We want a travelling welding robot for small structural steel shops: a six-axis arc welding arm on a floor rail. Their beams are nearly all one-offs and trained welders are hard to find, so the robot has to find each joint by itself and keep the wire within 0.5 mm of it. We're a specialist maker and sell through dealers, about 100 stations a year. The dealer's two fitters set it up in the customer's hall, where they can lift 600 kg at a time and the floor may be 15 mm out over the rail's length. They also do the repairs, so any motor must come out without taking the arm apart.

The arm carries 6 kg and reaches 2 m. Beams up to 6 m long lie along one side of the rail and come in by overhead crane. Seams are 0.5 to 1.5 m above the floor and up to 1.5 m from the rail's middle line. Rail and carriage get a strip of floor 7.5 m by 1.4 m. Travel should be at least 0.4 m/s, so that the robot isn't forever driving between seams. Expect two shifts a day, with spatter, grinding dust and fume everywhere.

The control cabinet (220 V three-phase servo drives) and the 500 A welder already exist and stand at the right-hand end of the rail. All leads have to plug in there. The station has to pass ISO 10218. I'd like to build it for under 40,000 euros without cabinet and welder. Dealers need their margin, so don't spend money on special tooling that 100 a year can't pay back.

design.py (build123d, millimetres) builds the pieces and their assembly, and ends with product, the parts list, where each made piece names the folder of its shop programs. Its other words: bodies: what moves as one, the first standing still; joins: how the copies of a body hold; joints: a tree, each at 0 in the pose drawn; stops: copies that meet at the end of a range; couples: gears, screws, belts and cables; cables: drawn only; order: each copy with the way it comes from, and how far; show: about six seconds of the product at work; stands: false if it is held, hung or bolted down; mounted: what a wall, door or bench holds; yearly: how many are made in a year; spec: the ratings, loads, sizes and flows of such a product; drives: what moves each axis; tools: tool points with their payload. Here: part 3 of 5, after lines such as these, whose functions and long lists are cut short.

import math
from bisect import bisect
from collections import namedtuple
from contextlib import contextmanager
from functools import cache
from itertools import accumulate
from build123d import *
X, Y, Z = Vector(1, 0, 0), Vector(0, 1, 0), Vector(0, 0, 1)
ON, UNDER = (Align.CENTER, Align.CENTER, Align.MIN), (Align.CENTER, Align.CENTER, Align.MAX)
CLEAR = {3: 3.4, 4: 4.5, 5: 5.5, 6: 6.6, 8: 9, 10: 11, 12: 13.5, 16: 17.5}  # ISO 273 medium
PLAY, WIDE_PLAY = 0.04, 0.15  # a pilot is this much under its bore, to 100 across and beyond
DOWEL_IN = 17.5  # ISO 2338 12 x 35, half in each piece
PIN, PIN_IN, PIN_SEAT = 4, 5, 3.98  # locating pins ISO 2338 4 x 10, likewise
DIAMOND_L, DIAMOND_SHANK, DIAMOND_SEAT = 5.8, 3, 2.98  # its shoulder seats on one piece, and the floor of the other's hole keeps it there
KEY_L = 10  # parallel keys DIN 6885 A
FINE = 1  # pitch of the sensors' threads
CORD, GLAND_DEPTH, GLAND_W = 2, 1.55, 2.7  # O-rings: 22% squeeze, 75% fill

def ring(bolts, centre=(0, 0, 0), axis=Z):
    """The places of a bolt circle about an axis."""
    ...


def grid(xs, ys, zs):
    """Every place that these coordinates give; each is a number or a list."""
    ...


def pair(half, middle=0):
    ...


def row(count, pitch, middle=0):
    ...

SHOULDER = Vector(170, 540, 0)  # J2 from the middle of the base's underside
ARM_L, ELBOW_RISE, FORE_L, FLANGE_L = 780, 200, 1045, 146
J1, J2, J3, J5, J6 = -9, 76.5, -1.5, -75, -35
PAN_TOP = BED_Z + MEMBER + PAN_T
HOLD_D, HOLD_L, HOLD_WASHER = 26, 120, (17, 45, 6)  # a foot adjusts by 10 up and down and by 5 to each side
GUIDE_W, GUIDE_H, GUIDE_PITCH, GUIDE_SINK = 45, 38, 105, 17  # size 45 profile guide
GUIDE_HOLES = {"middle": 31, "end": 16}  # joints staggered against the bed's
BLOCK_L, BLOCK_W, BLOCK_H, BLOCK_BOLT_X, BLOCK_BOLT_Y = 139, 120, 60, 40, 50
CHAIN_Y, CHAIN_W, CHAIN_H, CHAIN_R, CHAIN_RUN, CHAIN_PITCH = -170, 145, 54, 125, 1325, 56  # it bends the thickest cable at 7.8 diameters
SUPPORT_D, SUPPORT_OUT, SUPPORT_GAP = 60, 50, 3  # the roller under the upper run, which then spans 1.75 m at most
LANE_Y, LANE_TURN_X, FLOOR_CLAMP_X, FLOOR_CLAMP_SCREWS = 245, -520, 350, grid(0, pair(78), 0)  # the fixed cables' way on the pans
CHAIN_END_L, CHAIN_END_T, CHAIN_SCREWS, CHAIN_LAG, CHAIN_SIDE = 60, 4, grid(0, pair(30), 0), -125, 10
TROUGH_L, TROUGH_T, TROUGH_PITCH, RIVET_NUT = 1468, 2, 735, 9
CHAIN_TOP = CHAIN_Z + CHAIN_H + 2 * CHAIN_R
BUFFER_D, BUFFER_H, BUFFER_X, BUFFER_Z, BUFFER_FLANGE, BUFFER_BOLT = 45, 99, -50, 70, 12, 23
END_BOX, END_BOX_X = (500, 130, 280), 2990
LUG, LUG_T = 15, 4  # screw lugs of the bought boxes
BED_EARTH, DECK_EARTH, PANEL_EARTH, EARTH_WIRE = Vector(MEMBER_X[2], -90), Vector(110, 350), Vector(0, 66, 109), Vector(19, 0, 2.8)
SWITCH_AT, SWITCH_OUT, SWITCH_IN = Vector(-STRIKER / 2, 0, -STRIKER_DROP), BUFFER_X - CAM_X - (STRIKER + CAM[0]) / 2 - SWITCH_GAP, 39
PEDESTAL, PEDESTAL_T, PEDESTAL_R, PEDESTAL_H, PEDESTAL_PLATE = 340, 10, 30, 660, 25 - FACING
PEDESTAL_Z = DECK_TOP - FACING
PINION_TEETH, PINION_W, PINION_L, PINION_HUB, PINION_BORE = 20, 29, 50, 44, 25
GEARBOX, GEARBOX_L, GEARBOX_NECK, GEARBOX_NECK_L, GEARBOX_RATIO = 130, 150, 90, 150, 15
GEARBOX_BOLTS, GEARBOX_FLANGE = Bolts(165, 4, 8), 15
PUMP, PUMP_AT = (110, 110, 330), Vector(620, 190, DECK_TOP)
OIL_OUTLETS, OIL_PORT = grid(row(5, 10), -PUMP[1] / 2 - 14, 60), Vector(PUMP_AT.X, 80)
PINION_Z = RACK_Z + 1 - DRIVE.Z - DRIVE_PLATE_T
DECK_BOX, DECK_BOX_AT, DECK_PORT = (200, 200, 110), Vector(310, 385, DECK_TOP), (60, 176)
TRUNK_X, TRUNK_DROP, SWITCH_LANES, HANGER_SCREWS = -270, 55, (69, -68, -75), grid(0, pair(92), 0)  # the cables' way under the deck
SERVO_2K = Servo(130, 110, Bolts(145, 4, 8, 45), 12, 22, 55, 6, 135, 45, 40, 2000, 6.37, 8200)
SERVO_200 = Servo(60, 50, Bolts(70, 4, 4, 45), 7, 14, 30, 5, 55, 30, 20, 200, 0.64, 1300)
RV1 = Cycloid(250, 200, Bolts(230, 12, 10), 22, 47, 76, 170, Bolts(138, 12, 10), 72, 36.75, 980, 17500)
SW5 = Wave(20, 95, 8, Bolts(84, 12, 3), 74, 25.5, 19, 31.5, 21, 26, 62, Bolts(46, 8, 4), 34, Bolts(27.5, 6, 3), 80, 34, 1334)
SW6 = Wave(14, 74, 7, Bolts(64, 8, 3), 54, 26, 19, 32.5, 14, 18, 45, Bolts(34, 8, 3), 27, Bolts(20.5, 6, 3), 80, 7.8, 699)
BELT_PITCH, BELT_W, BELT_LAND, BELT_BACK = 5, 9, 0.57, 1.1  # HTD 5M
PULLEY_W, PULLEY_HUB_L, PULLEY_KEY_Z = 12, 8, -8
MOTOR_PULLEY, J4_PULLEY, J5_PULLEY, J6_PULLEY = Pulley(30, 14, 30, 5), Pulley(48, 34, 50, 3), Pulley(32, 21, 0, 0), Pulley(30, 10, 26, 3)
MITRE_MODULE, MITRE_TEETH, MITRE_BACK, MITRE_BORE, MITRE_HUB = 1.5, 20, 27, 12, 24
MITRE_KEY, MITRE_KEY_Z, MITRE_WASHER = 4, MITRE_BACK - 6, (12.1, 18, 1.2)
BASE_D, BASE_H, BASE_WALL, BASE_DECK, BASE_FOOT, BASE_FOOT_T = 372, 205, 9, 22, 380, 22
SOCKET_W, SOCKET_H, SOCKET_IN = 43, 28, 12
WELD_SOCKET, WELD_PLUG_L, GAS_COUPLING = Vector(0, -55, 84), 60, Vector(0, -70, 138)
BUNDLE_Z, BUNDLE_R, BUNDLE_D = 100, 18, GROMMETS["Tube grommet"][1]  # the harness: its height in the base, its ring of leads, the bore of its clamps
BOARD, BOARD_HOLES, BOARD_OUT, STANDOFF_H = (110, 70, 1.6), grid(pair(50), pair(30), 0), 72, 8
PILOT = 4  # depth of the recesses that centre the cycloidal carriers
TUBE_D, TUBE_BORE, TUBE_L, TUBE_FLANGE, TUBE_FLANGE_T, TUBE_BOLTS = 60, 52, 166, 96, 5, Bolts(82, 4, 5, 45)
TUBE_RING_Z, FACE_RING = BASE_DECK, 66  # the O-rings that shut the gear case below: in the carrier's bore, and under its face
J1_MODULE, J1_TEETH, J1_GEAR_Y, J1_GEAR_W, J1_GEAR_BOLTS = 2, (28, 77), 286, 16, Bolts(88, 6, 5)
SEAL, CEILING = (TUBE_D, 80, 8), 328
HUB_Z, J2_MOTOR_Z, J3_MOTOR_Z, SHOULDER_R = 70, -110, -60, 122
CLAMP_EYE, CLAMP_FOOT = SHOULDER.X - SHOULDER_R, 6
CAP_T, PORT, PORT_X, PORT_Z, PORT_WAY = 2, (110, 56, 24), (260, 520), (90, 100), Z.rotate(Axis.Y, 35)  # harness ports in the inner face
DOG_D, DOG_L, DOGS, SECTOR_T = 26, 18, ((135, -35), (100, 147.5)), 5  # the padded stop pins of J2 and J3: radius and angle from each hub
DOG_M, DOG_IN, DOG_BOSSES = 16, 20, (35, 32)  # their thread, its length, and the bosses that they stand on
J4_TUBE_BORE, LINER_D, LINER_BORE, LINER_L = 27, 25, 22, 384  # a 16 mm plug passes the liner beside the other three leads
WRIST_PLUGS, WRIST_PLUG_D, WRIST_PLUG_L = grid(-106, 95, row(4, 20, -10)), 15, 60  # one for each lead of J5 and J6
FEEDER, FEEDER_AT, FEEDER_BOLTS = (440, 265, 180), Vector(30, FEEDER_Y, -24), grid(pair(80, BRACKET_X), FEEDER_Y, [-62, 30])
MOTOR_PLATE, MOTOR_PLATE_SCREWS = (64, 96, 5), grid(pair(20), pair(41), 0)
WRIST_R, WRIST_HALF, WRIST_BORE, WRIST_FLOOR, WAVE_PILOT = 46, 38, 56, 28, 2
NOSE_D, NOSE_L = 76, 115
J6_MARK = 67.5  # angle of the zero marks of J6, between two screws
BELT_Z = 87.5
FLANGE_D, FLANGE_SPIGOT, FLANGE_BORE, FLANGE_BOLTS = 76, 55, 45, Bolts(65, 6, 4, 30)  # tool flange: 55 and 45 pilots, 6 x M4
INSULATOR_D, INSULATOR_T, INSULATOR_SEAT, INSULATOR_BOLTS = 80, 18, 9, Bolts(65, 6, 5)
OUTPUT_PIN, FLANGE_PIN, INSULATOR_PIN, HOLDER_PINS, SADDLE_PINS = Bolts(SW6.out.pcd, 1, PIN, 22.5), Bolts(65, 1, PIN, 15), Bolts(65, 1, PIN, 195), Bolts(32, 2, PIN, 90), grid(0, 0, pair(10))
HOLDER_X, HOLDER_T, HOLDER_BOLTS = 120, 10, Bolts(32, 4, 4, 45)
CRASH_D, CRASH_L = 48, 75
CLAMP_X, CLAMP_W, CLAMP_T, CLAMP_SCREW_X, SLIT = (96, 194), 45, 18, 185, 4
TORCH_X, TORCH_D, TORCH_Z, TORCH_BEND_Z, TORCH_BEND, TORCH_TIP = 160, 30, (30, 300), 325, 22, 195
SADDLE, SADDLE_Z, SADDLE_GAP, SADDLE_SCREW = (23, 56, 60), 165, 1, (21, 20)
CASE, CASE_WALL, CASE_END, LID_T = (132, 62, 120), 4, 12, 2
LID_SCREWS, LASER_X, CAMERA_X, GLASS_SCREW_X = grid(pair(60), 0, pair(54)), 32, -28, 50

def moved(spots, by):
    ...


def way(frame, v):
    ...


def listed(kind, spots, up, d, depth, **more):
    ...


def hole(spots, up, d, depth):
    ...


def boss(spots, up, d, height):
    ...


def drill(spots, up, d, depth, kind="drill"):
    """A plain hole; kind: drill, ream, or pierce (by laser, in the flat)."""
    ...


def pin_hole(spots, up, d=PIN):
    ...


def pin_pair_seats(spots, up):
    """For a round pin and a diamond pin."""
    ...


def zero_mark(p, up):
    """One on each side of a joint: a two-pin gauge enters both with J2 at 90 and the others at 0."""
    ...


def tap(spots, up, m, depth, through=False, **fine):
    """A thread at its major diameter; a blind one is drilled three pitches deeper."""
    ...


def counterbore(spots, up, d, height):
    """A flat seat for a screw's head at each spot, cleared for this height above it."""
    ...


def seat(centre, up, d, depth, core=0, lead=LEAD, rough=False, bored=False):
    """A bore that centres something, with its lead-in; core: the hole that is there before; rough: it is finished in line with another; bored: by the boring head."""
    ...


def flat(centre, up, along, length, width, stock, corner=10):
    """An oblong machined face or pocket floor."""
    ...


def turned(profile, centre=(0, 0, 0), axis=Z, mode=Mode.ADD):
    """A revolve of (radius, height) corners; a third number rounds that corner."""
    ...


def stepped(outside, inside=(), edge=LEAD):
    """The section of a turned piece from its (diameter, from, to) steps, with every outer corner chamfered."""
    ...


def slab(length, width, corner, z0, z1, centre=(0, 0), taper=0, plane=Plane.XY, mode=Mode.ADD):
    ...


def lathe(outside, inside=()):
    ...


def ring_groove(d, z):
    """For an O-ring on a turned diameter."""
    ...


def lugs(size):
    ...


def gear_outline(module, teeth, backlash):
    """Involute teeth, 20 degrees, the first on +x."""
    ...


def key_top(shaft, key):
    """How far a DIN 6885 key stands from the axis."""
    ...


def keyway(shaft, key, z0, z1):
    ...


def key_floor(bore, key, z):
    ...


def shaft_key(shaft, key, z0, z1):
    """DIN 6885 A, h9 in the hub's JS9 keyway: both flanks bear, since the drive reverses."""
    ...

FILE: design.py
def make_tool_flange():
    """z = 0 lies on the J6 reducer's output."""
    face = FLANGE_L - NOSE_L - SW6.face
    with BuildPart() as flange:
        lathe([(FLANGE_D, -8, face), (FLANGE_SPIGOT - 0.02, face, face + 4)], [(SW6.body + 3, -8, -WAVE_PILOT), (SW6.disc, -WAVE_PILOT, 0), (20, 0, 6), (FLANGE_BORE, 6, face + 4)])
        drill(ring(SW6.out, Z * 6), Z, CLEAR[3], 6)
        tap(ring(FLANGE_BOLTS, Z * face), Z, 4, 10)
        drill(ring(OUTPUT_PIN, Z * 6), Z, DIAMOND_SEAT, 6, "ream")
        pin_hole(ring(FLANGE_PIN, Z * face), Z, DIAMOND_SEAT)
        mark = X.rotate(Axis.Z, J6_MARK)
        zero_mark(mark * FLANGE_D / 2 + Z * 3, mark)
    return flange.part


# ================================================================ Torch holder and seam sensor
def make_insulating_flange():
    """It keeps the welding current out of the wrist: no screw or pin reaches from one face to the other."""
    with BuildPart() as disc:
        lathe([(INSULATOR_D, 0, INSULATOR_T), (FLANGE_SPIGOT - 0.02, INSULATOR_T, INSULATOR_T + 4)], [(FLANGE_SPIGOT, 0, 5), (FLANGE_BORE, 5, INSULATOR_T + 4)])
        counterbore(ring(FLANGE_BOLTS, Z * INSULATOR_SEAT), Z, 8, INSULATOR_T - INSULATOR_SEAT)
        drill(ring(FLANGE_BOLTS, Z * INSULATOR_SEAT), Z, CLEAR[4], INSULATOR_SEAT)
        tap(ring(INSULATOR_BOLTS, Z * INSULATOR_T), Z, INSULATOR_BOLTS.m, 11.5)
        pin_hole(ring(FLANGE_PIN), -Z)
        pin_hole(ring(INSULATOR_PIN, Z * INSULATOR_T), Z)
    return disc.part


def make_torch_bracket():
    with BuildPart() as bracket:
        with BuildSketch() as outline:
            Circle(INSULATOR_D / 2)
            with Locations((HOLDER_X / 2, 0)):
                SlotCenterToCenter(HOLDER_X, CRASH_D + 2)
            fillet(outline.vertices().filter_by_position(Axis.X, 20, 38), 20)
        extrude(amount=HOLDER_T)
        drill([(0, 0, 0)], -Z, FLANGE_BORE, HOLDER_T, "pierce")
        seat((0, 0, 0), -Z, FLANGE_SPIGOT, 5, FLANGE_BORE)
        drill(ring(INSULATOR_BOLTS), -Z, CLEAR[INSULATOR_BOLTS.m], HOLDER_T)
        drill(ring(HOLDER_BOLTS, X * HOLDER_X), -Z, CLEAR[4], HOLDER_T)
        locating, clocking = ring(HOLDER_PINS, X * HOLDER_X)
        drill([locating], -Z, PIN_SEAT, HOLDER_T, "ream")
        drill([*ring(INSULATOR_PIN), clocking], -Z, DIAMOND_SEAT, HOLDER_T, "ream")
    return bracket.part


def make_torch_clamp():
    with BuildPart() as clamp:
        slab(CLAMP_X[1] - CLAMP_X[0], CLAMP_W, 0, 0, CLAMP_T, (sum(CLAMP_X) / 2, 0))
        seat((TORCH_X, 0, CLAMP_T), Z, TORCH_D, CLAMP_T + 0.5)
        drill(ring(HOLDER_BOLTS, (HOLDER_X, 0, CLAMP_T)), Z, CLEAR[4], CLAMP_T)
        drill([(CLAMP_SCREW_X, CLAMP_W / 2, CLAMP_T / 2)], Y, CLEAR[5], CLAMP_W / 2 - 1)
        tap([(CLAMP_SCREW_X, -CLAMP_W / 2, CLAMP_T / 2)], -Y, 5, CLAMP_W / 2, True)
        flat((TORCH_X + TORCH_D / 2 + 10, 0, -0.5), Z, X, 30, SLIT + 0.01, CLAMP_T + 0.5, SLIT / 2)
        flat((TORCH_X - TORCH_D / 2, 0, -0.5), Z, X, 10, SLIT + 0.01, CLAMP_T + 0.5, SLIT / 2)  # for the torch's key
        pin_pair_seats(ring(HOLDER_PINS, X * HOLDER_X), -Z)
    return clamp.part


def make_sensor_saddle():
    """One of two insulating halves that clamp the sensor to the torch; the torch's axis is z."""
    with BuildPart() as saddle:
        slab(*SADDLE[:2], 0, -SADDLE[2] / 2, SADDLE[2] / 2, (SADDLE_GAP + SADDLE[0] / 2, 0))
        seat(Z * SADDLE[2] / 2, Z, TORCH_D, SADDLE[2] + 0.5, lead=0)
        drill(grid(SADDLE_GAP + SADDLE[0], pair(SADDLE_SCREW[0]), pair(SADDLE_SCREW[1])), X, CLEAR[5], SADDLE[0])
        drill(moved(SADDLE_PINS, X * (SADDLE_GAP + SADDLE[0])), X, PIN, 10, "ream")  # for the torch's pegs and the case's pins
    return saddle.part


def make_sensor_case():
    length, width, height = CASE
    with BuildPart() as case:
        slab(length, height, 8, -width / 2, width / 2, plane=Plane.XZ)
        listed("outline", [Y * width / 2], Y, 16, width + 0.5, along=X, length=length, width=height)
        flat(Y * (CASE_WALL - width / 2), Y, X, length - 2 * CASE_END, height - 2 * CASE_END, width - CASE_WALL)
        tap(moved(LID_SCREWS, Y * width / 2), Y, 3, 9)
        tap(grid(-length / 2, pair(SADDLE_SCREW[0]), pair(SADDLE_SCREW[1])), -X, 5, CASE_END, True)
        pin_hole(moved(SADDLE_PINS, -X * length / 2), -X, PIN_SEAT)
        tap([(LASER_X, 0, height / 2)], Z, 12, CASE_END, True, pitch=FINE)
        tap([(CAMERA_X, 0, height / 2)], Z, 20, CASE_END, True, pitch=FINE)
        tap(grid(pair(GLASS_SCREW_X), 0, height / 2), Z, 3, 8)
        tap([(0, 0, -height / 2)], -Z, 12, CASE_END, True, pitch=FINE)
    return case.part


def make_sensor_lid():
    with BuildPart() as lid:
        slab(CASE[0], CASE[2], 8, -LID_T, 0, plane=Plane.XZ)
        drill(LID_SCREWS, -Y, CLEAR[3], LID_T, "pierce")
    return lid.part


# ================================================================ Bought parts
HEAD_D = {3: 5.5, 4: 7, 5: 8.5, 6: 10, 8: 13, 10: 16, 12: 18, 16: 24}  # ISO 4762
SOCKET_AF = {3: 2.5, 4: 3, 5: 4, 6: 5, 8: 6, 10: 8, 12: 10, 16: 14}
BUTTON = {4: (7.6, 2.2), 6: (10.5, 3.3)}  # ISO 7380
NUTS = {5: (8, 4.7), 16: (24, 14.8), 20: (30, 18)}  # ISO 4032


def hexagon(across, z0, z1, mode=Mode.ADD):
    with BuildSketch(Plane.XY.offset(z0)) as outline:
        RegularPolygon(across / 2, 6, major_radius=False)
    extrude(outline.sketch, z1 - z0, mode=mode)


def make_fastener(standard, m, length):
    with BuildPart() as screw:
        Cylinder(m / 2, length, align=UNDER)
        if standard == "ISO4762":
            Cylinder(HEAD_D[m] / 2, m, align=ON)
            hexagon(SOCKET_AF[m], m / 2, m, Mode.SUBTRACT)
        elif standard == "ISO7380":
            d, h = BUTTON[m]
            turned([(0, 0), (d / 2, 0), (d / 2, 0.25 * h), (0.22 * d, h), (0, h)])
            hexagon(0.6 * m, 0.4 * h, h, Mode.SUBTRACT)
        elif standard == "ISO4017":
            hexagon(1.5 * m, 0, 0.625 * m)
        else:
            hexagon(m / 2, -0.4 * length, 0, Mode.SUBTRACT)
    return screw.part


def make_nut(m):
    across, height = NUTS[m]
    with BuildPart() as nut:
        hexagon(across, 0, height)
        Hole(m / 2)
    return nut.part


def make_washer(bore, d, thickness):
    with BuildPart() as washer:
        Cylinder(d / 2, thickness, align=ON)
        Hole(bore / 2)
    return washer.part


def make_hold_down_stud():
    with BuildPart() as stud:
        turned(stepped([(16, -HOLD_L, 0)]))
    return stud.part


def make_rivet_nut():
    with BuildPart() as nut:
        turned(stepped([(RIVET_NUT, -14, 0)], [(6, -14, -7.5), (7.2, -7.5, 0)], 0.2))
    return nut.part


def make_earth_lug():
    with BuildPart() as lug:
        Cylinder(6, 1, align=ON)
        slab(EARTH_WIRE.X - 3, 4, 0, 0, 1, (EARTH_WIRE.X / 2, 0))
        boss([EARTH_WIRE], -X, 5.4, 6)
        Hole(3.2)
    return lug.part


def make_o_ring(bore):
    with BuildPart() as o_ring:
        Torus((bore + CORD) / 2, CORD / 2)
    return o_ring.part


def make_grommet(d, bore, length):
    with BuildPart() as grommet:
        turned([(bore / 2, -length), (d / 2 + 0.1, -length), (d / 2 + 0.1, 0), (d / 2 + 3, 0), (d / 2 + 3, 2, 1), (bore / 2, 2, 1.5)])
    return grommet.part


def make_dowel():
    with BuildPart() as dowel:
        turned(stepped([(12, 0, 2 * DOWEL_IN)], edge=1.2))
    return dowel.part


def make_locating_pin():
    with BuildPart() as pin:
        turned(stepped([(PIN, 0, 2 * PIN_IN)], edge=0.4))
    return pin.part


def make_diamond_pin(shank, shank_l, head, head_l, land):
    """The shank is round; the head bears only on two lands, which look along x."""
    with BuildPart() as pin:
        turned(stepped([(shank, 0, shank_l), (head, shank_l, shank_l + head_l)], edge=round(head) / 10))
        reach = math.sqrt(head ** 2 - land ** 2) / 2 + land / 2 / math.tan(math.radians(30))
        waist = reach * math.tan(math.radians(30))
        with BuildSketch(Plane.XY.offset(shank_l)):
            Circle(head)
            Polygon((reach, 0), (0, waist), (-reach, 0), (0, -waist), align=None, mode=Mode.SUBTRACT)
        extrude(amount=head_l, mode=Mode.SUBTRACT)
    return pin.part


def make_key(key):
    with BuildPart() as bar:
        with BuildSketch():
            SlotOverall(KEY_L, key)
        extrude(amount=key)
    return bar.part


def make_stop_pin():
    with BuildPart() as pin:
        turned(stepped([(DOG_M, -DOG_IN, 0), (DOG_D, 0, DOG_L)], edge=1))
        hexagon(10, DOG_L - 6, DOG_L, Mode.SUBTRACT)
    return pin.part


def guide_section(length, play, mode=Mode.ADD):
    w, waist, h = GUIDE_W / 2 + play, 16 + play, GUIDE_H
    half = [(w, -play), (w, 0.45 * h), (waist, 0.58 * h), (waist, 0.68 * h), (w, 0.8 * h), (w, h + play)]
    with BuildSketch(Plane.YZ) as outline:
        Polygon(*half, *[(-y, z) for y, z in half[::-1]], align=None)
    extrude(outline.sketch, length / 2, both=True, mode=mode)


def guide_screws(kind):
    return grid(row(GUIDE_HOLES[kind], GUIDE_PITCH), 0, GUIDE_H - GUIDE_SINK)


def make_guide_rail(kind):
    with BuildPart() as rail:
        guide_section(GUIDE_HOLES[kind] * GUIDE_PITCH, 0)
        hole(guide_screws(kind), -Z, 20, GUIDE_SINK)
        hole(guide_screws(kind), Z, 14, GUIDE_H)
    return rail.part


BLOCK_BOLTS = grid(pair(BLOCK_BOLT_X), pair(BLOCK_BOLT_Y), BLOCK_H)


def make_runner_block():
    with BuildPart() as block:
        slab(97, BLOCK_W, 0, BLOCK_H - 22, BLOCK_H)
        slab(97, 86, 0, 9.5, BLOCK_H)
        slab(BLOCK_L, 82, 0, 9.5, BLOCK_H - 3)  # end caps with scrapers
        guide_section(BLOCK_L, 0.1, Mode.SUBTRACT)
        hole(BLOCK_BOLTS, Z, 12, 22)
    return block.part


CHAIN_LINK_END = CHAIN_END_L / 2 + CHAIN_PITCH


def make_energy_chain_end():
    """An end bracket with the first link, which never bends."""
    with BuildPart() as end:
        with BuildSketch(*[Plane.XZ.offset(y) for y in (-CHAIN_W / 2, CHAIN_W / 2 - CHAIN_SIDE)]):
            with Locations((CHAIN_PITCH / 2, CHAIN_H / 2)):
                RectangleRounded(CHAIN_END_L + CHAIN_PITCH, CHAIN_H, 3)
            with Locations((CHAIN_END_L / 2, CHAIN_H / 2), (CHAIN_LINK_END - 14, CHAIN_H / 2)):
                Circle(6, mode=Mode.SUBTRACT)
        extrude(amount=CHAIN_SIDE)
        slab(CHAIN_END_L - 8, CHAIN_W - CHAIN_SIDE, 0, 0, CHAIN_END_T)
        for z in (4, CHAIN_H - 8):
            slab(18, CHAIN_W - CHAIN_SIDE, 0, z, z + 4, (CHAIN_LINK_END - CHAIN_PITCH / 2, 0))
        for y, _ in TRUNKS:  # the comb that the cables are tied to
            slab(20, 8, 0, 0, CHAIN_END_T, (-CHAIN_END_L / 2 - 4, y))
        hole(CHAIN_SCREWS, -Z, CLEAR[6], CHAIN_END_T)
    return end.part

def make_chain_support():
    axle, half = CHAIN_TOP - CHAIN_H - SUPPORT_GAP - SUPPORT_D / 2 - PAN_TOP, CHAIN_W / 2 + 4
    with BuildPart() as support:
        slab(SUPPORT_OUT + 50, 2 * half + LUG_T, 0, 0, LUG_T, (SUPPORT_OUT / 2, 0))
        for y in pair(half):
            slab(50, LUG_T, 0, 0, axle + 16, (SUPPORT_OUT, y))
        turned(stepped([(12, -half, -CHAIN_W / 2), (SUPPORT_D, *pair(CHAIN_W / 2)), (12, CHAIN_W / 2, half)]), (SUPPORT_OUT, 0, axle), Y)
        hole(CHAIN_SCREWS, -Z, CLEAR[6], LUG_T)
    return support.part


BUFFER_SCREWS = grid(pair(BUFFER_BOLT), pair(BUFFER_BOLT), BUFFER_FLANGE)


def make_buffer():
    with BuildPart() as buffer:
        turned(stepped([(BUFFER_D, -90, 20), (36, 20, 32), (13, 32, BUFFER_H - 14), (35, BUFFER_H - 14, BUFFER_H)], edge=1))
        slab(60, 60, 4, 0, BUFFER_FLANGE)
        hole(BUFFER_SCREWS, Z, CLEAR[6], BUFFER_FLANGE)
    return buffer.part


def make_proximity_switch():
    with BuildPart() as switch:
        boss([-Z * SWITCH_IN], Z, 12, SWITCH_IN + SWITCH_OUT)
        hexagon(17, 0, 4)
    return switch.part


def enclosure(size, corner=6):
    """A hollow box with a lid and two screw lugs."""
    length, width, height = size
    slab(length - 2, width - 2, corner, 0, height - 20)
    slab(length, width, corner, height - 20, height)
    slab(length - 8, width - 8, corner, 3, height - 3, mode=Mode.SUBTRACT)
    for lug in lugs(size):
        slab(LUG + 4, 40, 3, 0, LUG_T, (lug.X, 0))
    hole(lugs(size), -Z, CLEAR[6], LUG_T)


GAS_D, WELD_D, TRUNK_PITCH, GLAND_PITCH, TRUNK_FLOOR = 8, 21, 18, 27, 10
TRUNKS = tuple(zip(row(7, TRUNK_PITCH), (14, 16, 16, 16, GAS_D, 16, 16)))  # signal cable, three motor cables, gas hose and two welding cables: place in the chain, diameter
RISERS = ((20, 24), (60, 14), (-46, WELD_D), (-TRUNK_PITCH, GAS_D))  # motor, signal and welding cable and gas hose to the base: place on the junction box, diameter
GLAND_L, TERMINAL_Z, PARTITIONS = 22, 60, (-64, -10)
END_GLANDS = [Vector(-120 - x, END_BOX[1] / 2 + GLAND_L, 20) for x in row(len(TRUNKS), GLAND_PITCH)]
TOP_GLANDS, SIDE_GLANDS = grid(0, [y for y, _ in RISERS], DECK_BOX[2] + GLAND_L), grid(DECK_BOX[0] / 2 + GLAND_L, row(3, GLAND_PITCH, 36), 30)
SIDE_LEADS, LANES = (6, 9, 6), (*TRUNKS, *((y, 5) for y in SWITCH_LANES))  # pump, motor and encoder; trunks and switches
END_STUD, DECK_STUD = Vector(190, END_BOX[1] / 2 + 6, 14), Vector(-DECK_BOX[0] / 2 - 6, DECK_EARTH.Y - DECK_BOX_AT.Y, 14)


def make_connection_box():
    with BuildPart() as box:
        enclosure(END_BOX)
        boss(END_GLANDS, -Y, 24, GLAND_L + 2)
        boss(grid(END_BOX[0] / 2 - 2, pair(34), row(3, 65, 150)), X, 38, 26)  # quick connectors: drives, signals, weld, network, gas, air
        boss([END_STUD], -Y, 10, 8)
    return box.part


def make_junction_box():
    """The welding cables' insulated stud and the gas hose have a compartment of their own."""
    with BuildPart() as box:
        enclosure(DECK_BOX)
        slab(DECK_PORT[0] - 10, DECK_PORT[1] - 10, 10, 0, 4, mode=Mode.SUBTRACT)
        slab(DECK_BOX[0] - 6, DECK_PORT[1], 0, TERMINAL_Z, TERMINAL_Z + 20)  # terminals
        for y in PARTITIONS:
            slab(DECK_BOX[0] - 6, 2, 0, 8, DECK_BOX[2] - 2, (0, y))
        boss(SIDE_GLANDS, -X, 19, GLAND_L + 2)
        boss([DECK_STUD], X, 10, 8)
        for gland, (_, d) in zip(TOP_GLANDS, RISERS):
            boss([gland], -Z, d + 10, GLAND_L + 2)
            hole([gland], Z, d, GLAND_L + 5)
        hole([(0, TOP_GLANDS[-1].Y, TERMINAL_Z)], -Z, GAS_D + 4, 20)
        for gland, d in zip(SIDE_GLANDS, SIDE_LEADS):
            hole([gland], X, d, GLAND_L + 5)
    return box.part


def make_entry_gland():
    with BuildPart() as gland:
        slab(DECK_PORT[0] - 3, DECK_PORT[1] - 3, 14, -10, 0)
        slab(DECK_PORT[0] - 9.6, DECK_PORT[1] - 9.6, 10.2, 0, 6)
        for y, d in LANES:
            hole([(0, -y, 6)], Z, d, 16)
    return gland.part


def make_trunk_clamp():
    with BuildPart() as clamp:
        slab(25, 200, 4, -CLAMP_FOOT, 0)
        slab(25, 168, 4, -TRUNK_DROP - 16, 0)
        slab(148, TRUNK_DROP - 26, 5, -13, 13, (0, 3 - TRUNK_DROP / 2), plane=Plane.YZ, mode=Mode.SUBTRACT)
        hole(HANGER_SCREWS, Z, CLEAR[6], CLAMP_FOOT)
        for y, d in LANES:
            hole([(13, y, -TRUNK_DROP)], X, d, 26)
    return clamp.part


def make_floor_clamp():
    with BuildPart() as clamp:
        slab(25, 174, 4, 0, LUG_T)
        slab(25, 138, 4, 0, 2 * TRUNK_FLOOR + 2)
        hole(FLOOR_CLAMP_SCREWS, -Z, CLEAR[6], LUG_T)
        for y, d in TRUNKS:
            hole([(13, -y, TRUNK_FLOOR)], X, d, 26)
    return clamp.part


def make_oil_pump():
    with BuildPart() as pump:
        enclosure((*PUMP[:2], 130), 12)
        turned([(0, 129), (50, 129), (50, PUMP[2] - 25), (54, PUMP[2] - 25), (54, PUMP[2], 6), (0, PUMP[2])])
        boss(OIL_OUTLETS, Y, 8, 16)  # metering valves
    return pump.part


def socket_bore(motor, mouth, depth, hub):
    """A keyed bore, opening toward -z, for a motor's shaft, with its set screw."""
    hole([Z * mouth], -Z, motor.shaft, depth)
    keyway(motor.shaft, motor.key, mouth, mouth + depth)
    hole([(hub / 2, 0, mouth + SET_SCREW_IN)], X, 6, hub / 2)


SET_SCREW_IN, COUPLING_D, COUPLING_GAP = 12, 42, 6


def make_gearbox_housing():
    with BuildPart() as case:
        turned(stepped([(GEARBOX_NECK, -GEARBOX_NECK_L, 0), (GEARBOX_BOLTS.pcd + 20, 0, GEARBOX_FLANGE), (120, GEARBOX_FLANGE, GEARBOX_L - 40)], edge=1.5))
        slab(GEARBOX, GEARBOX, 14, GEARBOX_L - 40, GEARBOX_L)
        hole([Z * GEARBOX_L], Z, SERVO_2K.pilot, 6)
        hole([Z * GEARBOX_L], Z, 96, GEARBOX_L - 20)
        hole([Z * 20], Z, 35.1, GEARBOX_NECK_L + 20)
        hole([(GEARBOX / 2, 0, GEARBOX_L - COUPLING_GAP - SET_SCREW_IN)], X, 12, 30)
        hole(ring(GEARBOX_BOLTS), -Z, CLEAR[8], GEARBOX_FLANGE)
        hole(ring(SERVO_2K.bolts, Z * GEARBOX_L), Z, 8, 22)
    return case.part


def make_gearbox_output():
    with BuildPart() as shaft:
        turned(stepped([(PINION_BORE - 0.02, PINION_Z, PINION_Z + PINION_L), (35, PINION_Z + PINION_L, 20.1), (95.8, 20.1, 80)], [(0, PINION_Z, 40), (20.1, 40, 80)]))
        shaft_key(PINION_BORE, 8, PINION_Z + 2, PINION_Z + PINION_L - 2)
    return shaft.part


def input_shaft(motor, length, sun):
    """A reducer's input gear; z = 0 is the motor's face."""
    with BuildPart() as shaft:
        turned(stepped([(COUPLING_D, COUPLING_GAP, motor.out + 8), (sun, motor.out + 8, length)]))
        socket_bore(motor, COUPLING_GAP, motor.out - COUPLING_GAP, COUPLING_D)
    return shaft.part


def make_gearbox_input():
    return input_shaft(SERVO_2K, GEARBOX_L - 40.1, 20)


def make_cycloid_input(rv, motor, motor_z):
    return input_shaft(motor, HUB_Z - motor_z - 8.1, rv.bore - 0.1)


RING_IN = 5  # the O-ring's groove, from the flange


def make_cycloid_case(rv):
    """The pin ring; z = 0 is the carrier's face."""
    with BuildPart() as case:
        turned(stepped([(rv.body - WIDE_PLAY, -rv.length, -rv.far), (rv.od, -rv.far, -rv.near), (rv.body - WIDE_PLAY, -rv.near, -PILOT - 2)],
                       [(rv.carrier + 0.1, -rv.length, -rv.far - 4), (rv.carrier - 12, -rv.far - 4, -rv.near - 10), (rv.carrier + 0.1, -rv.near - 10, -PILOT - 2)]))
        ring_groove(rv.body, -rv.far - RING_IN)
        hole(ring(rv.bolts, -Z * rv.near), Z, CLEAR[rv.bolts.m], rv.far - rv.near)
    return case.part


def make_cycloid_carrier(rv):
    through = rv is RV1
    with BuildPart() as carrier:
        turned(stepped([(rv.carrier - WIDE_PLAY, -rv.length, -rv.far - 4.1), (rv.carrier - 12.2, -rv.far - 4.1, -rv.near - 9.9), (rv.carrier - WIDE_PLAY, -rv.near - 9.9, 0)],
                       [(rv.bore, -rv.length, -60), (rv.bore + 14, -60, -45), (rv.bore, -45, -8), (TUBE_D + 0.1, -8, 0)] if through else [(rv.bore, -rv.length, -8), (0, -8, 0)]))
        hole(ring(rv.out), Z, rv.out.m, 20)
        if through:
            turned(stepped([(FACE_RING + 2 * GLAND_W, -GLAND_DEPTH, 0)], [(FACE_RING, -GLAND_DEPTH, 0)], 0), mode=Mode.SUBTRACT)
    return carrier.part


J1_SLEEVE_END = BASE_H - PILOT - J1_GEAR_Y


def make_cycloid_sleeve():
    """The hollow input of the J1 reducer."""
    with BuildPart() as sleeve:
        turned(stepped([(RV1.bore - PLAY, J1_SLEEVE_END - 6, J1_SLEEVE_END), (102, J1_SLEEVE_END, -RV1.length - 0.1), (RV1.bore - 0.1, -RV1.length - 0.1, -59.9), (RV1.bore + 13.9, -59.9, -45.1), (RV1.bore - 0.1, -45.1, -8.1)],
                       [(TUBE_D + 3, J1_SLEEVE_END - 6, -8.1)]))
        hole(ring(J1_GEAR_BOLTS, Z * J1_SLEEVE_END), -Z, 5, 9)
    return sleeve.part


def make_wave_housing(sw):
    """z = 0 is the underside of the flange; the output looks up."""
    with BuildPart() as case:
        turned(stepped([(sw.body - PLAY, -sw.depth, 0), (sw.od, 0, sw.flange), (sw.body - PLAY, sw.flange, sw.face - 3)], [(sw.shaft + 0.1, -sw.depth, 2), (sw.disc + 0.1, 2, sw.face - 3)]))
        hole(ring(sw.bolts), -Z, CLEAR[sw.bolts.m], sw.flange)
    return case.part


def make_wave_output(sw):
    with BuildPart() as disc:
        turned(stepped([(sw.disc - PLAY, 2.1, sw.face)], [(sw.shaft + 0.4, 2.1, sw.face)]))
        hole(ring(sw.out, Z * sw.face), Z, sw.out.m, 2.5 * sw.out.m)
        if sw is SW6:
            hole(ring(OUTPUT_PIN, Z * sw.face), Z, PIN, PIN_IN + 1)
    return disc.part


def make_wave_generator(sw):
    with BuildPart() as shaft:
        turned(stepped([(sw.hub - PLAY, -sw.end, -sw.depth - 0.1), (sw.shaft, -sw.depth - 0.1, sw.face - 1)], [(sw.bore, -sw.end, sw.face - 1)], 0.3))
        hole(ring(sw.drive, -Z * sw.end), -Z, sw.drive.m, sw.end - sw.depth + 1)
    return shaft.part


def servo_body(motor, z0, z1):
    """The frame with its corners cut away for the flange's screws."""
    across = motor.bolts.pcd - HEAD_D[motor.bolts.m] - 3
    with BuildSketch(Plane.XY.offset(z0)) as outline:
        Rectangle(motor.frame, motor.frame)
        Rectangle(across, across, rotation=45, mode=Mode.INTERSECT)
        fillet(outline.vertices(), motor.frame / 10)
    extrude(outline.sketch, z1 - z0)


def servo_plugs(motor):
    """Where the power and the encoder lead leave, along +x."""
    return Vector(0.7 * motor.frame, 0, 0.2 * motor.frame - motor.stator), Vector(0.6 * motor.frame, 0, -motor.stator - motor.brake - motor.encoder / 2)


def make_servo_stator(motor):
    with BuildPart() as stator:
        slab(motor.frame, motor.frame, motor.frame / 12, -motor.flange, 0)
        servo_body(motor, -motor.stator, -motor.flange)
        turned(stepped([(motor.pilot - PLAY, -1, min(motor.frame / 20, 5))]))
        boss(servo_plugs(motor)[:1], -X, 0.25 * motor.frame, 0.25 * motor.frame)
        hole([-Z * (motor.flange + 4)], Z, 0.5 * motor.frame + 1, motor.stator - motor.flange - 10)
        Hole(motor.shaft / 2 + 0.05)
        hole(ring(motor.bolts), Z, CLEAR[motor.bolts.m], motor.flange)
    return stator.part


def make_servo_rotor(motor):
    tail, d = -motor.stator - motor.brake, motor.shaft - 0.02
    with BuildPart() as rotor:
        boss([Z * (tail - 8)], Z, d, motor.out - tail + 8)
        boss([Z * (6.2 - motor.stator)], Z, 0.5 * motor.frame, motor.stator - motor.flange - 10.4)  # magnets
        boss([-Z * (motor.stator + 8)], Z, 0.66 * motor.frame, 4)  # brake disc
        boss([Z * (tail - 8)], Z, 0.5 * motor.frame, 2)  # code disc
        shaft_key(motor.shaft, motor.key, 7, motor.out - 1)
    return rotor.part


def make_servo_brake(motor):
    with BuildPart() as brake:
        servo_body(motor, -motor.stator - motor.brake, -motor.stator)
        chamfer(brake.edges().group_by(Axis.Z)[-1], 0.6)
        hole([-Z * (motor.stator + 3.8)], Z, 0.66 * motor.frame + 2, 4.4)
        hole([-Z * motor.stator], Z, motor.shaft + 2, motor.brake)
    return brake.part


def make_servo_encoder(motor):
    top, r = -motor.stator - motor.brake, 0.46 * motor.frame
    with BuildPart() as encoder:
        turned([(0, top - motor.encoder), (r, top - motor.encoder, motor.frame / 10), (r, top), (r - 3, top), (r - 3, top - 9), (0, top - 9)])
        boss(servo_plugs(motor)[1:], -X, 0.55 * motor.encoder, 0.16 * motor.frame + 1)
    return encoder.part


def pitch_radius(pulley):
    return pulley.teeth * BELT_PITCH / (2 * math.pi)


def make_pulley(pulley):
    """The belt runs on z = 0, and the hub lies below."""
    r, half = pitch_radius(pulley) - BELT_LAND, PULLEY_W / 2
    with BuildPart() as wheel:
        with BuildSketch():
            Circle(r)
            with PolarLocations(r - 0.5, pulley.teeth):
                Circle(1.65, mode=Mode.SUBTRACT)
        extrude(amount=half - 1, both=True)
        boss([-Z * half, Z * (half - 1)], Z, 2 * r + 6, 1)
        if pulley.hub:
            boss([-Z * half], -Z, pulley.hub, PULLEY_HUB_L)
            hole([(pulley.hub / 2, 0, -half - PULLEY_HUB_L / 2)], X, 4, pulley.hub / 2)
        else:
            hole([-Z * half], -Z, SW5.hub, half + J5_PULLEY_FACE)
            hole([Z * half], Z, SW5.hub + 1, half - J5_PULLEY_FACE - 3)
            hole(ring(SW5.drive, Z * half), Z, CLEAR[3], PULLEY_W)
        Hole(pulley.bore / 2)
        if pulley.key:
            keyway(pulley.bore, pulley.key, -half - PULLEY_HUB_L, half)
    return wheel.part


J5_PULLEY_FACE = WRIST_HALF - WAVE_PILOT + SW5.face + SW5.end - BELT_Z


def make_belt(belt):
    """The driven pulley turns about z, the motor's lies along +x."""
    teeth, driven, centres = belt
    r1, r2 = pitch_radius(driven), pitch_radius(MOTOR_PULLEY)
    a = math.asin((r1 - r2) / centres)
    run, wrap = centres * math.cos(a), r2 * (math.pi - 2 * a)

    def spot(s, h):
        if s < run:
            return Vector((r1 + h) * math.sin(a) + s * math.cos(a), (r1 + h) * math.cos(a) - s * math.sin(a))
        if s < run + wrap:
            return X * centres + X.rotate(Axis.Z, 90 - math.degrees(a + (s - run) / r2)) * (r2 + h)
        if s <= 2 * run + wrap:
            return Vector((p := spot(max(2 * run + wrap - s - 1e-9, 0), h)).X, -p.Y)
        return X.rotate(Axis.Z, math.degrees(a - (s - 2 * run - wrap) / r1) - 90) * (r1 + h)

    pitch = (2 * run + wrap + r1 * (math.pi + 2 * a)) / teeth
    b = [spot(s, BELT_BACK) for s in (0, run, run + wrap / 2, run + wrap, 2 * run + wrap)]
    back = Wire([Edge.make_line(*b[:2]), Edge.make_three_point_arc(*b[1:4]), Edge.make_line(*b[3:]), Edge.make_three_point_arc(b[4], (-r1 - BELT_BACK, 0), b[0])])
    inside = Wire.make_polygon([spot((k + 0.5) * pitch + u, 0.03 - BELT_LAND - h) for k in range(teeth) for u, h in ((-1.5, 0), (-0.7, 1.9), (0.7, 1.9), (1.5, 0))])
    with BuildPart() as loop:
        extrude(Pos(0, 0, -BELT_W / 2) * Face(back, [inside]), BELT_W, dir=Z, clean=False)
    return loop.part


def make_bearing_ring(size, outer):
    bore, od, width = size
    split = bore + 0.32 * (od - bore)
    with BuildPart() as race:
        turned(stepped([(od if outer else split, 0, width)], [(split + 0.06 if outer else bore, 0, width)], 0.3))
    return race.part


def make_mitre_gear(phase):
    heel = MITRE_MODULE * MITRE_TEETH / 2
    outlines = [gear_outline(f * MITRE_MODULE, MITRE_TEETH, f * 0.35).outer_wire().rotate(Axis.Z, phase).translate(Z * f * heel) for f in (0.72, 1)]
    with BuildPart() as gear:
        add(Solid.make_loft(outlines, True))
        boss([Z * heel], Z, MITRE_HUB, MITRE_BACK - heel)
        hole([Z * MITRE_BACK], Z, MITRE_BORE, MITRE_BACK)
        keyway(MITRE_BORE, MITRE_KEY, 0, MITRE_BACK)
        hole([(MITRE_HUB / 2, 0, MITRE_BACK - 5)], X, 4, MITRE_HUB / 2)
    return gear.part


def make_shaft_seal():
    bore, od, width = SEAL
    with BuildPart() as seal:
        turned([(bore / 2 - PLAY / 2, 1), (bore / 2 + 2, 1), (bore / 2 + 3, width - 2), (od / 2 - 2, width - 2), (od / 2 - 2, 0), (od / 2, 0), (od / 2, width), (bore / 2 + 1, width), (bore / 2 - PLAY / 2, 3)])
    return seal.part


def make_harness_clamp():
    """The origin lies under its screw."""
    eye = Vector(-CLAMP_EYE, 16, 0)
    with BuildPart() as clamp:
        slab(CLAMP_FOOT, 44, 0, -10, 10, (-CLAMP_FOOT / 2, 10))
        slab(CLAMP_EYE, 16, 0, -10, 10, (eye.X / 2, eye.Y + 8))
        boss([eye], Y, BUNDLE_D + 12, 16)
        hole([eye], -Y, BUNDLE_D, 16)
        hole([(0, 0, 0)], X, CLEAR[6], CLAMP_FOOT)
    return clamp.part


def make_harness_gland():
    with BuildPart() as gland:
        turned(stepped([(TUBE_D + 2, -12, -TUBE_FLANGE_T), (TUBE_FLANGE, -TUBE_FLANGE_T, 0)], [(BUNDLE_D, -12, 0)], 1))
        hole(ring(TUBE_BOLTS), Z, CLEAR[5], TUBE_FLANGE_T)
    return gland.part


def make_port_grommet():
    length, width, corner = PORT
    with BuildPart() as grommet:
        slab(length - 1, width - 1, corner - 0.5, -8, 8)
        hole([PORT_WAY * 40], PORT_WAY, BUNDLE_D, 80)
    return grommet.part


def make_wrist_plug():
    with BuildPart() as plug:
        turned(stepped([(WRIST_PLUG_D, 0, 22), (16, 22, 38), (WRIST_PLUG_D, 38, WRIST_PLUG_L)], edge=1))
    return plug.part


def make_liner_grommet():
    with BuildPart() as grommet:
        turned([(LINER_BORE / 2, 0), (LINER_D / 2 - 0.3, 0), (LINER_D / 2 - 0.3, -5), (LINER_D / 2 + 3, -5), (LINER_D / 2 + 3, 3, 2), (LINER_BORE / 2, 3, 2)])
    return grommet.part


def make_grease_plug():
    with BuildPart() as plug:
        turned(stepped([(16, -12, 0), (40, 0, 5)], edge=1))
        hexagon(8, -2, 5, Mode.SUBTRACT)
    return plug.part


def socket_screws(size):
    return grid(pair(size.length / 2 - 5), pair(16), 4)


def hood_lead(size):
    return Vector(size.length / 2 + 16, 0, SOCKET_H + size.hood / 2 + 2)


def make_harness_socket(size):
    with BuildPart() as socket:
        slab(size.length, SOCKET_W, 4, 0, 4)
        slab(size.length - 20, SOCKET_W, 4, 4, SOCKET_H)
        slab(size.cutout - 1, 34, 3, -SOCKET_IN, 0)
        for x in pair(size.length / 2 - 24):  # the two locking levers
            boss([(x, -SOCKET_W / 2 - 5, 12)], Y, 6, SOCKET_W + 10)
            for y in pair(SOCKET_W / 2 + 2.5):
                slab(14, 3, 1, 7, SOCKET_H + 16, (x, y))
        slab(size.cutout + 1, 36, 3, SOCKET_H - 10, SOCKET_H, mode=Mode.SUBTRACT)
        hole(socket_screws(size), Z, CLEAR[4], 4)
    return socket.part


def make_harness_plug(size):
    with BuildPart() as plug:
        slab(size.length - 20, SOCKET_W, 4, SOCKET_H, SOCKET_H + size.hood)
        fillet(plug.edges().group_by(Axis.Z)[-1], 3)
        slab(size.cutout + 1, 36, 3, SOCKET_H - 10, SOCKET_H)
        boss([hood_lead(size)], -X, size.gland, 28)
    return plug.part


def make_weld_plug():
    with BuildPart() as plug:
        turned([(0, -2), (6, -2), (6, 0), (18, 0, 2), (18, WELD_PLUG_L - 22), (WELD_D / 2 + 2, WELD_PLUG_L), (0, WELD_PLUG_L)])
    return plug.part


BARRELS = {"Weld socket": (20, 26, 32, 34), "Gas coupling": (12, 18, 16, 20), "Line laser": (12, 45, 16, 2.5), "Camera": (20, 50, 25, 2.5), "Sensor socket": (12, 16, 17, 14)}


def make_barrel(thread, inside, d, outside):
    """A round part that screws into a wall: a socket, the laser or the camera."""
    with BuildPart() as barrel:
        turned(stepped([(thread, -inside, 0), (d, 0, outside)], [(0, -inside, outside - 2), (0.6 * thread, outside - 2, outside)]))
    return barrel.part


def make_standoff():
    with BuildPart() as standoff:
        hexagon(5.5, 0, STANDOFF_H)
        Cylinder(1.5, 4, align=UNDER)
        hole([Z * STANDOFF_H], Z, 3, 6)
    return standoff.part


FEEDER_OUT, FEEDER_IN = Vector(FEEDER[0] / 2 + 14, 70, -40), [*grid([-150, -105], -20, -58), Vector(-150, -20, 10)]


def make_wire_feeder():
    length, height, width = FEEDER
    with BuildPart() as feeder:
        with BuildSketch() as side:
            Polygon((-length / 2, 0), (length / 2, 0), (length / 2, height - 15), (20 - length / 2, height), align=None)
            fillet(side.vertices(), 32)
        extrude(amount=width / 2, both=True)
        fillet([e for f in feeder.faces().filter_by(Axis.Z) for e in f.edges()], 12)
        slab(length - 130, height - 85, 18, width / 2 - 2, width / 2, (20, height / 2 - 6), mode=Mode.SUBTRACT)  # door of the feed rolls
        slab(60, 22, 8, width / 2 - 12, width / 2, (20, height - 80), mode=Mode.SUBTRACT)
        boss([FEEDER_OUT], -X, 46, 20)
        boss(FEEDER_IN, Y, 30, 24)
        slab(50, 150, 12, 10, 76, (-length / 2 - 8, 95))  # wire inlet with its straightener
        hole(moved(FEEDER_BOLTS, -FEEDER_AT), -Y, 6, 14)
    return feeder.part


def make_collision_sensor():
    r = CRASH_D / 2
    with BuildPart() as sensor:
        turned([(0, 0), (r, 0), (r, 40), (r - 5, 43), (r - 1, 47), (r - 5, 51), (r - 1, 55), (r - 5, 59), (r - 2, 61), (r - 2, CRASH_L), (0, CRASH_L)])
        hole(ring(HOLDER_BOLTS), -Z, 4, 10)
        hole(ring(HOLDER_BOLTS, Z * CRASH_L), Z, 4, 10)
        hole(ring(HOLDER_PINS), -Z, PIN, PIN_IN + 1)
        hole(ring(HOLDER_PINS, Z * CRASH_L), Z, PIN, PIN_IN + 1)
    return sensor.part


TORCH_WAY = Z.rotate(Axis.Y, -TORCH_BEND)


def make_torch():
    """Its collar and key locate it in the clamp, and two pegs locate the seam sensor."""
    (top, low), collar = TORCH_Z, HOLDER_T + CRASH_L + CLAMP_T
    knee, r = Z * TORCH_BEND_Z, TORCH_D / 2 - 0.01
    with BuildPart() as torch:
        turned([(0, top), (11, top), (r, top + 20), (r, low - 40), (12, low - 30), (12, low - 5), (0, low - 5)])
        boss([Z * collar], Z, TORCH_D + 6, 5)
        slab(5, SLIT, 0, collar - CLAMP_T + 2, collar, (-TORCH_D / 2, 0))
        boss(moved(SADDLE_PINS, Z * SADDLE_Z), X, PIN - 0.02, r + 3.5)
        with BuildLine():
            FilletPolyline(Z * (low - 10), knee, knee + TORCH_WAY * (TORCH_TIP - 30), radius=110)
        with BuildSketch(Plane.XY.offset(low - 10)):
            Circle(9)
        sweep()
        turned([(0, -35), (11, -35), (11, 15), (8, 38), (6.5, 38), (6.5, 25), (3, 25), (3, 39), (0.6, 40), (0.6, 52), (0, 52)], knee + TORCH_WAY * TORCH_TIP, TORCH_WAY)  # nozzle, tip and wire
    return torch.part


def make_sensor_window():
    with BuildPart() as window:
        slab(2 * GLASS_SCREW_X + 12, 40, 4, 0, 5)
        hole([X * LASER_X, X * CAMERA_X], -Z, 28, 3)
        hole(grid(pair(GLASS_SCREW_X), 0, 0), -Z, CLEAR[3], 5)
    return window.part


# ================================================================ Places and order of assembly
BASE = Pos(0, 0, PEDESTAL_Z + PEDESTAL_H) * Rot(0, 0, -90)
TURRET = BASE * Rot(0, 0, J1) * Rot(90, 0, 0)
ARM = TURRET * Pos(SHOULDER) * Rot(0, 0, J2)
ELBOW = ARM * Pos(ARM_L, 0) * Rot(0, 0, J3 - 90)
FORE = ELBOW * Pos(0, ELBOW_RISE)
WRIST = FORE * Pos(FORE_L, 0) * Rot(0, 0, J5)
TOOL = WRIST * Pos(FLANGE_L, 0) * Rot(0, 90, 0) * Rot(0, 0, 90 + J6)
WORLD = Location()
KINDS = {"ISO4762": "Cap screw", "ISO7380": "Button screw", "ISO4017": "Hex bolt", "ISO4026": "Set screw"}
PLACES, BODIES, JOINS, STEPS, FASTENERS, O_RINGS = {}, {"bed": []}, [], [[]], {}, {}


def facing(p, up, x=None):
    return Plane(Vector(p), x_dir=x, z_dir=up).location


def at(body, piece, *places):
    """Adds copies of a piece to a body, and gives their names."""
    known = PLACES.setdefault(piece, [])
    names = [f"{piece}-{len(known) + k}" for k in range(1, len(places) + 1)]
    known += places
    BODIES.setdefault(body, []).extend(names)
    return names


def put(names, come=None, travel=60, **more):
    STEPS[-1].append({"put": names, **({"from": come, "travel": travel} if come else {}), **more})
    return names


@contextmanager
def group(name, *come, **more):
    """What is put inside is built aside, and then comes in as one."""
    STEPS.append([])
    yield
    steps = STEPS.pop()
    STEPS[-1].append({"group": name, "steps": steps})
    put(["@" + name], *come, **more)


def screws(body, m, length, frames, spots, up, standard="ISO4762", aside=None):
    """Screws with their heads on these spots of one frame or of several that look the same way. All get threadlocker, and plugs thread sealant."""
    frames, piece = frames if isinstance(frames, list) else [frames], f"{KINDS[standard]} M{m}x{length}"
    FASTENERS[piece] = (standard, m, length)
    names, come = at(body, piece, *[frame * facing(p, up) for frame in frames for p in spots]), way(frames[0], up)
    return put(names, path=[come * (length + 4), way(frames[0], aside)]) if aside else put(names, come, length + 4)


def join(how, one, others):
    JOINS.extend([a, b, how] for a in one for b in others)


def o_ring(body, bore, frame, *come):
    O_RINGS[f"O-ring {bore}"] = bore
    put(at(body, f"O-ring {bore}", frame), *come)


def motor_ring(body, motor, frame):
    o_ring(body, motor.pilot, frame * Pos(Z * GLAND_DEPTH / 2), way(frame, Z))


def case_ring(body, rv, frame):
    o_ring(body, rv.body - 2 * CORD, frame * Pos(-Z * (rv.far + RING_IN)), way(frame, -Z))


def grommet(body, piece, seat_piece, frame):
    join("press", seat_piece, put(at(body, piece, frame), way(frame, Z), 30))


def earth(body, frame, length):
    put(at(body, "Earth lug", frame), way(frame, Z), 20)
    screws(body, 6, length, frame, [Z], Z, "ISO7380")


def harness_clamp(body, frame):
    put(at(body, "Harness clamp", frame), way(frame, -X))
    screws(body, 6, 16, frame, [-X * CLAMP_FOOT], -X)


def belt_motor(axis, body, size, frame, plate):
    """A small motor on its slotted plate."""
    with group(f"{axis} motor", way(frame, Z), 160):
        put(at(body, "Motor plate", plate))
        put(servo(axis, body, size, frame), way(frame, -Z))
        motor_screws(body, SERVO_200, 12, frame)
    screws(body, 4, 12, plate, moved(MOTOR_PLATE_SCREWS, Z * MOTOR_PLATE[2]), Z)


def servo(axis, body, size, frame):
    """A motor, its shaft along the frame's z."""
    return [name for part in ("stator", "rotor", "brake", "encoder") for name in at(f"{axis} rotor" if part == "rotor" else body, f"Servo {size} {part}", frame)]


def motor_screws(body, motor, length, frame):
    screws(body, motor.bolts.m, length, frame, ring(motor.bolts, -Z * motor.flange), -Z)


def set_screw(body, m, length, frame, radius, z):
    screws(body, m, length, frame, [(radius + length, 0, z)], X, "ISO4026")


def coupling_screw(axis, motor, frame):
    set_screw(f"{axis} rotor", 6, 8 if motor.key < 8 else 6, frame, key_top(motor.shaft, motor.key), COUPLING_GAP + SET_SCREW_IN)


def pins(body, seat_piece, frame, spots, up):
    """Locating pins, pressed into a face that looks this way."""
    join("press", seat_piece, put(at(body, "Locating pin", *[frame * facing(p - up * PIN_IN, up) for p in spots]), way(frame, up), 20))


def clocking_pin(body, seat_piece, frame, spot, up, centre=(0, 0, 0)):
    """A diamond pin, pressed into a face that looks this way, its lands square to the line from the spigot or round pin at the centre."""
    join("press", seat_piece, put(at(body, "Diamond pin", frame * facing(spot - up * PIN_IN, up, up.cross(spot - Vector(centre)))), way(frame, up), 20))


def pin_pair(body, seat_piece, frame, spots, up):
    """A round pin locates, and a diamond pin clocks."""
    first, second = spots
    pins(body, seat_piece, frame, [first], up)
    clocking_pin(body, seat_piece, frame, second, up, first)


def dowel_pair(seat_piece, frame, spots):
    """In a level face of the carriage: a round dowel locates, and a diamond dowel clocks."""
    first, second = moved(spots, -Z * DOWEL_IN)
    for piece, place in (("Dowel", Pos(first)), ("Diamond dowel", facing(second, Z, Z.cross(second - first)))):
        join("press", seat_piece, put(at("carriage", piece, frame * place), Z))


def fit_key(body, bore, key, frame, z):
    put(at(body, f"Key {key}", frame * facing(key_floor(bore, key, z), X, Z)), way(frame, X), 10)


def fit_pulley(body, piece, pulley, frame):
    """The key drives it, and the set screw on the key holds it along the shaft; the motors come with theirs."""
    if pulley is not MOTOR_PULLEY:
        fit_key(body, pulley.bore, pulley.key, frame, PULLEY_KEY_Z)
    put(at(body, piece, frame), way(frame, Z), 30)
    set_screw(body, 4, 6, frame, key_top(pulley.bore - 0.02, pulley.key), -(PULLEY_W + PULLEY_HUB_L) / 2)


def fit_mitre_gear(body, piece, frame):
    fit_key(body, MITRE_BORE, MITRE_KEY, frame, MITRE_KEY_Z)
    gear = put(at(body, piece, frame), way(frame, -Z))
    set_screw(body, 4, 4, frame, key_top(MITRE_BORE - 0.02, MITRE_KEY), MITRE_BACK - 5)
    return gear


def wave_unit(axis, fixed, moving, frame):
    return at(fixed, f"{axis} reducer housing", frame) + at(moving, f"{axis} reducer output", frame) + at(f"{axis} input", f"{axis} wave generator", frame)


def bearing(number, inner, outer, frame, come, travel=40):
    return put(at(inner, f"Bearing {number} inner ring", frame) + at(outer, f"Bearing {number} outer ring", frame), come, travel)
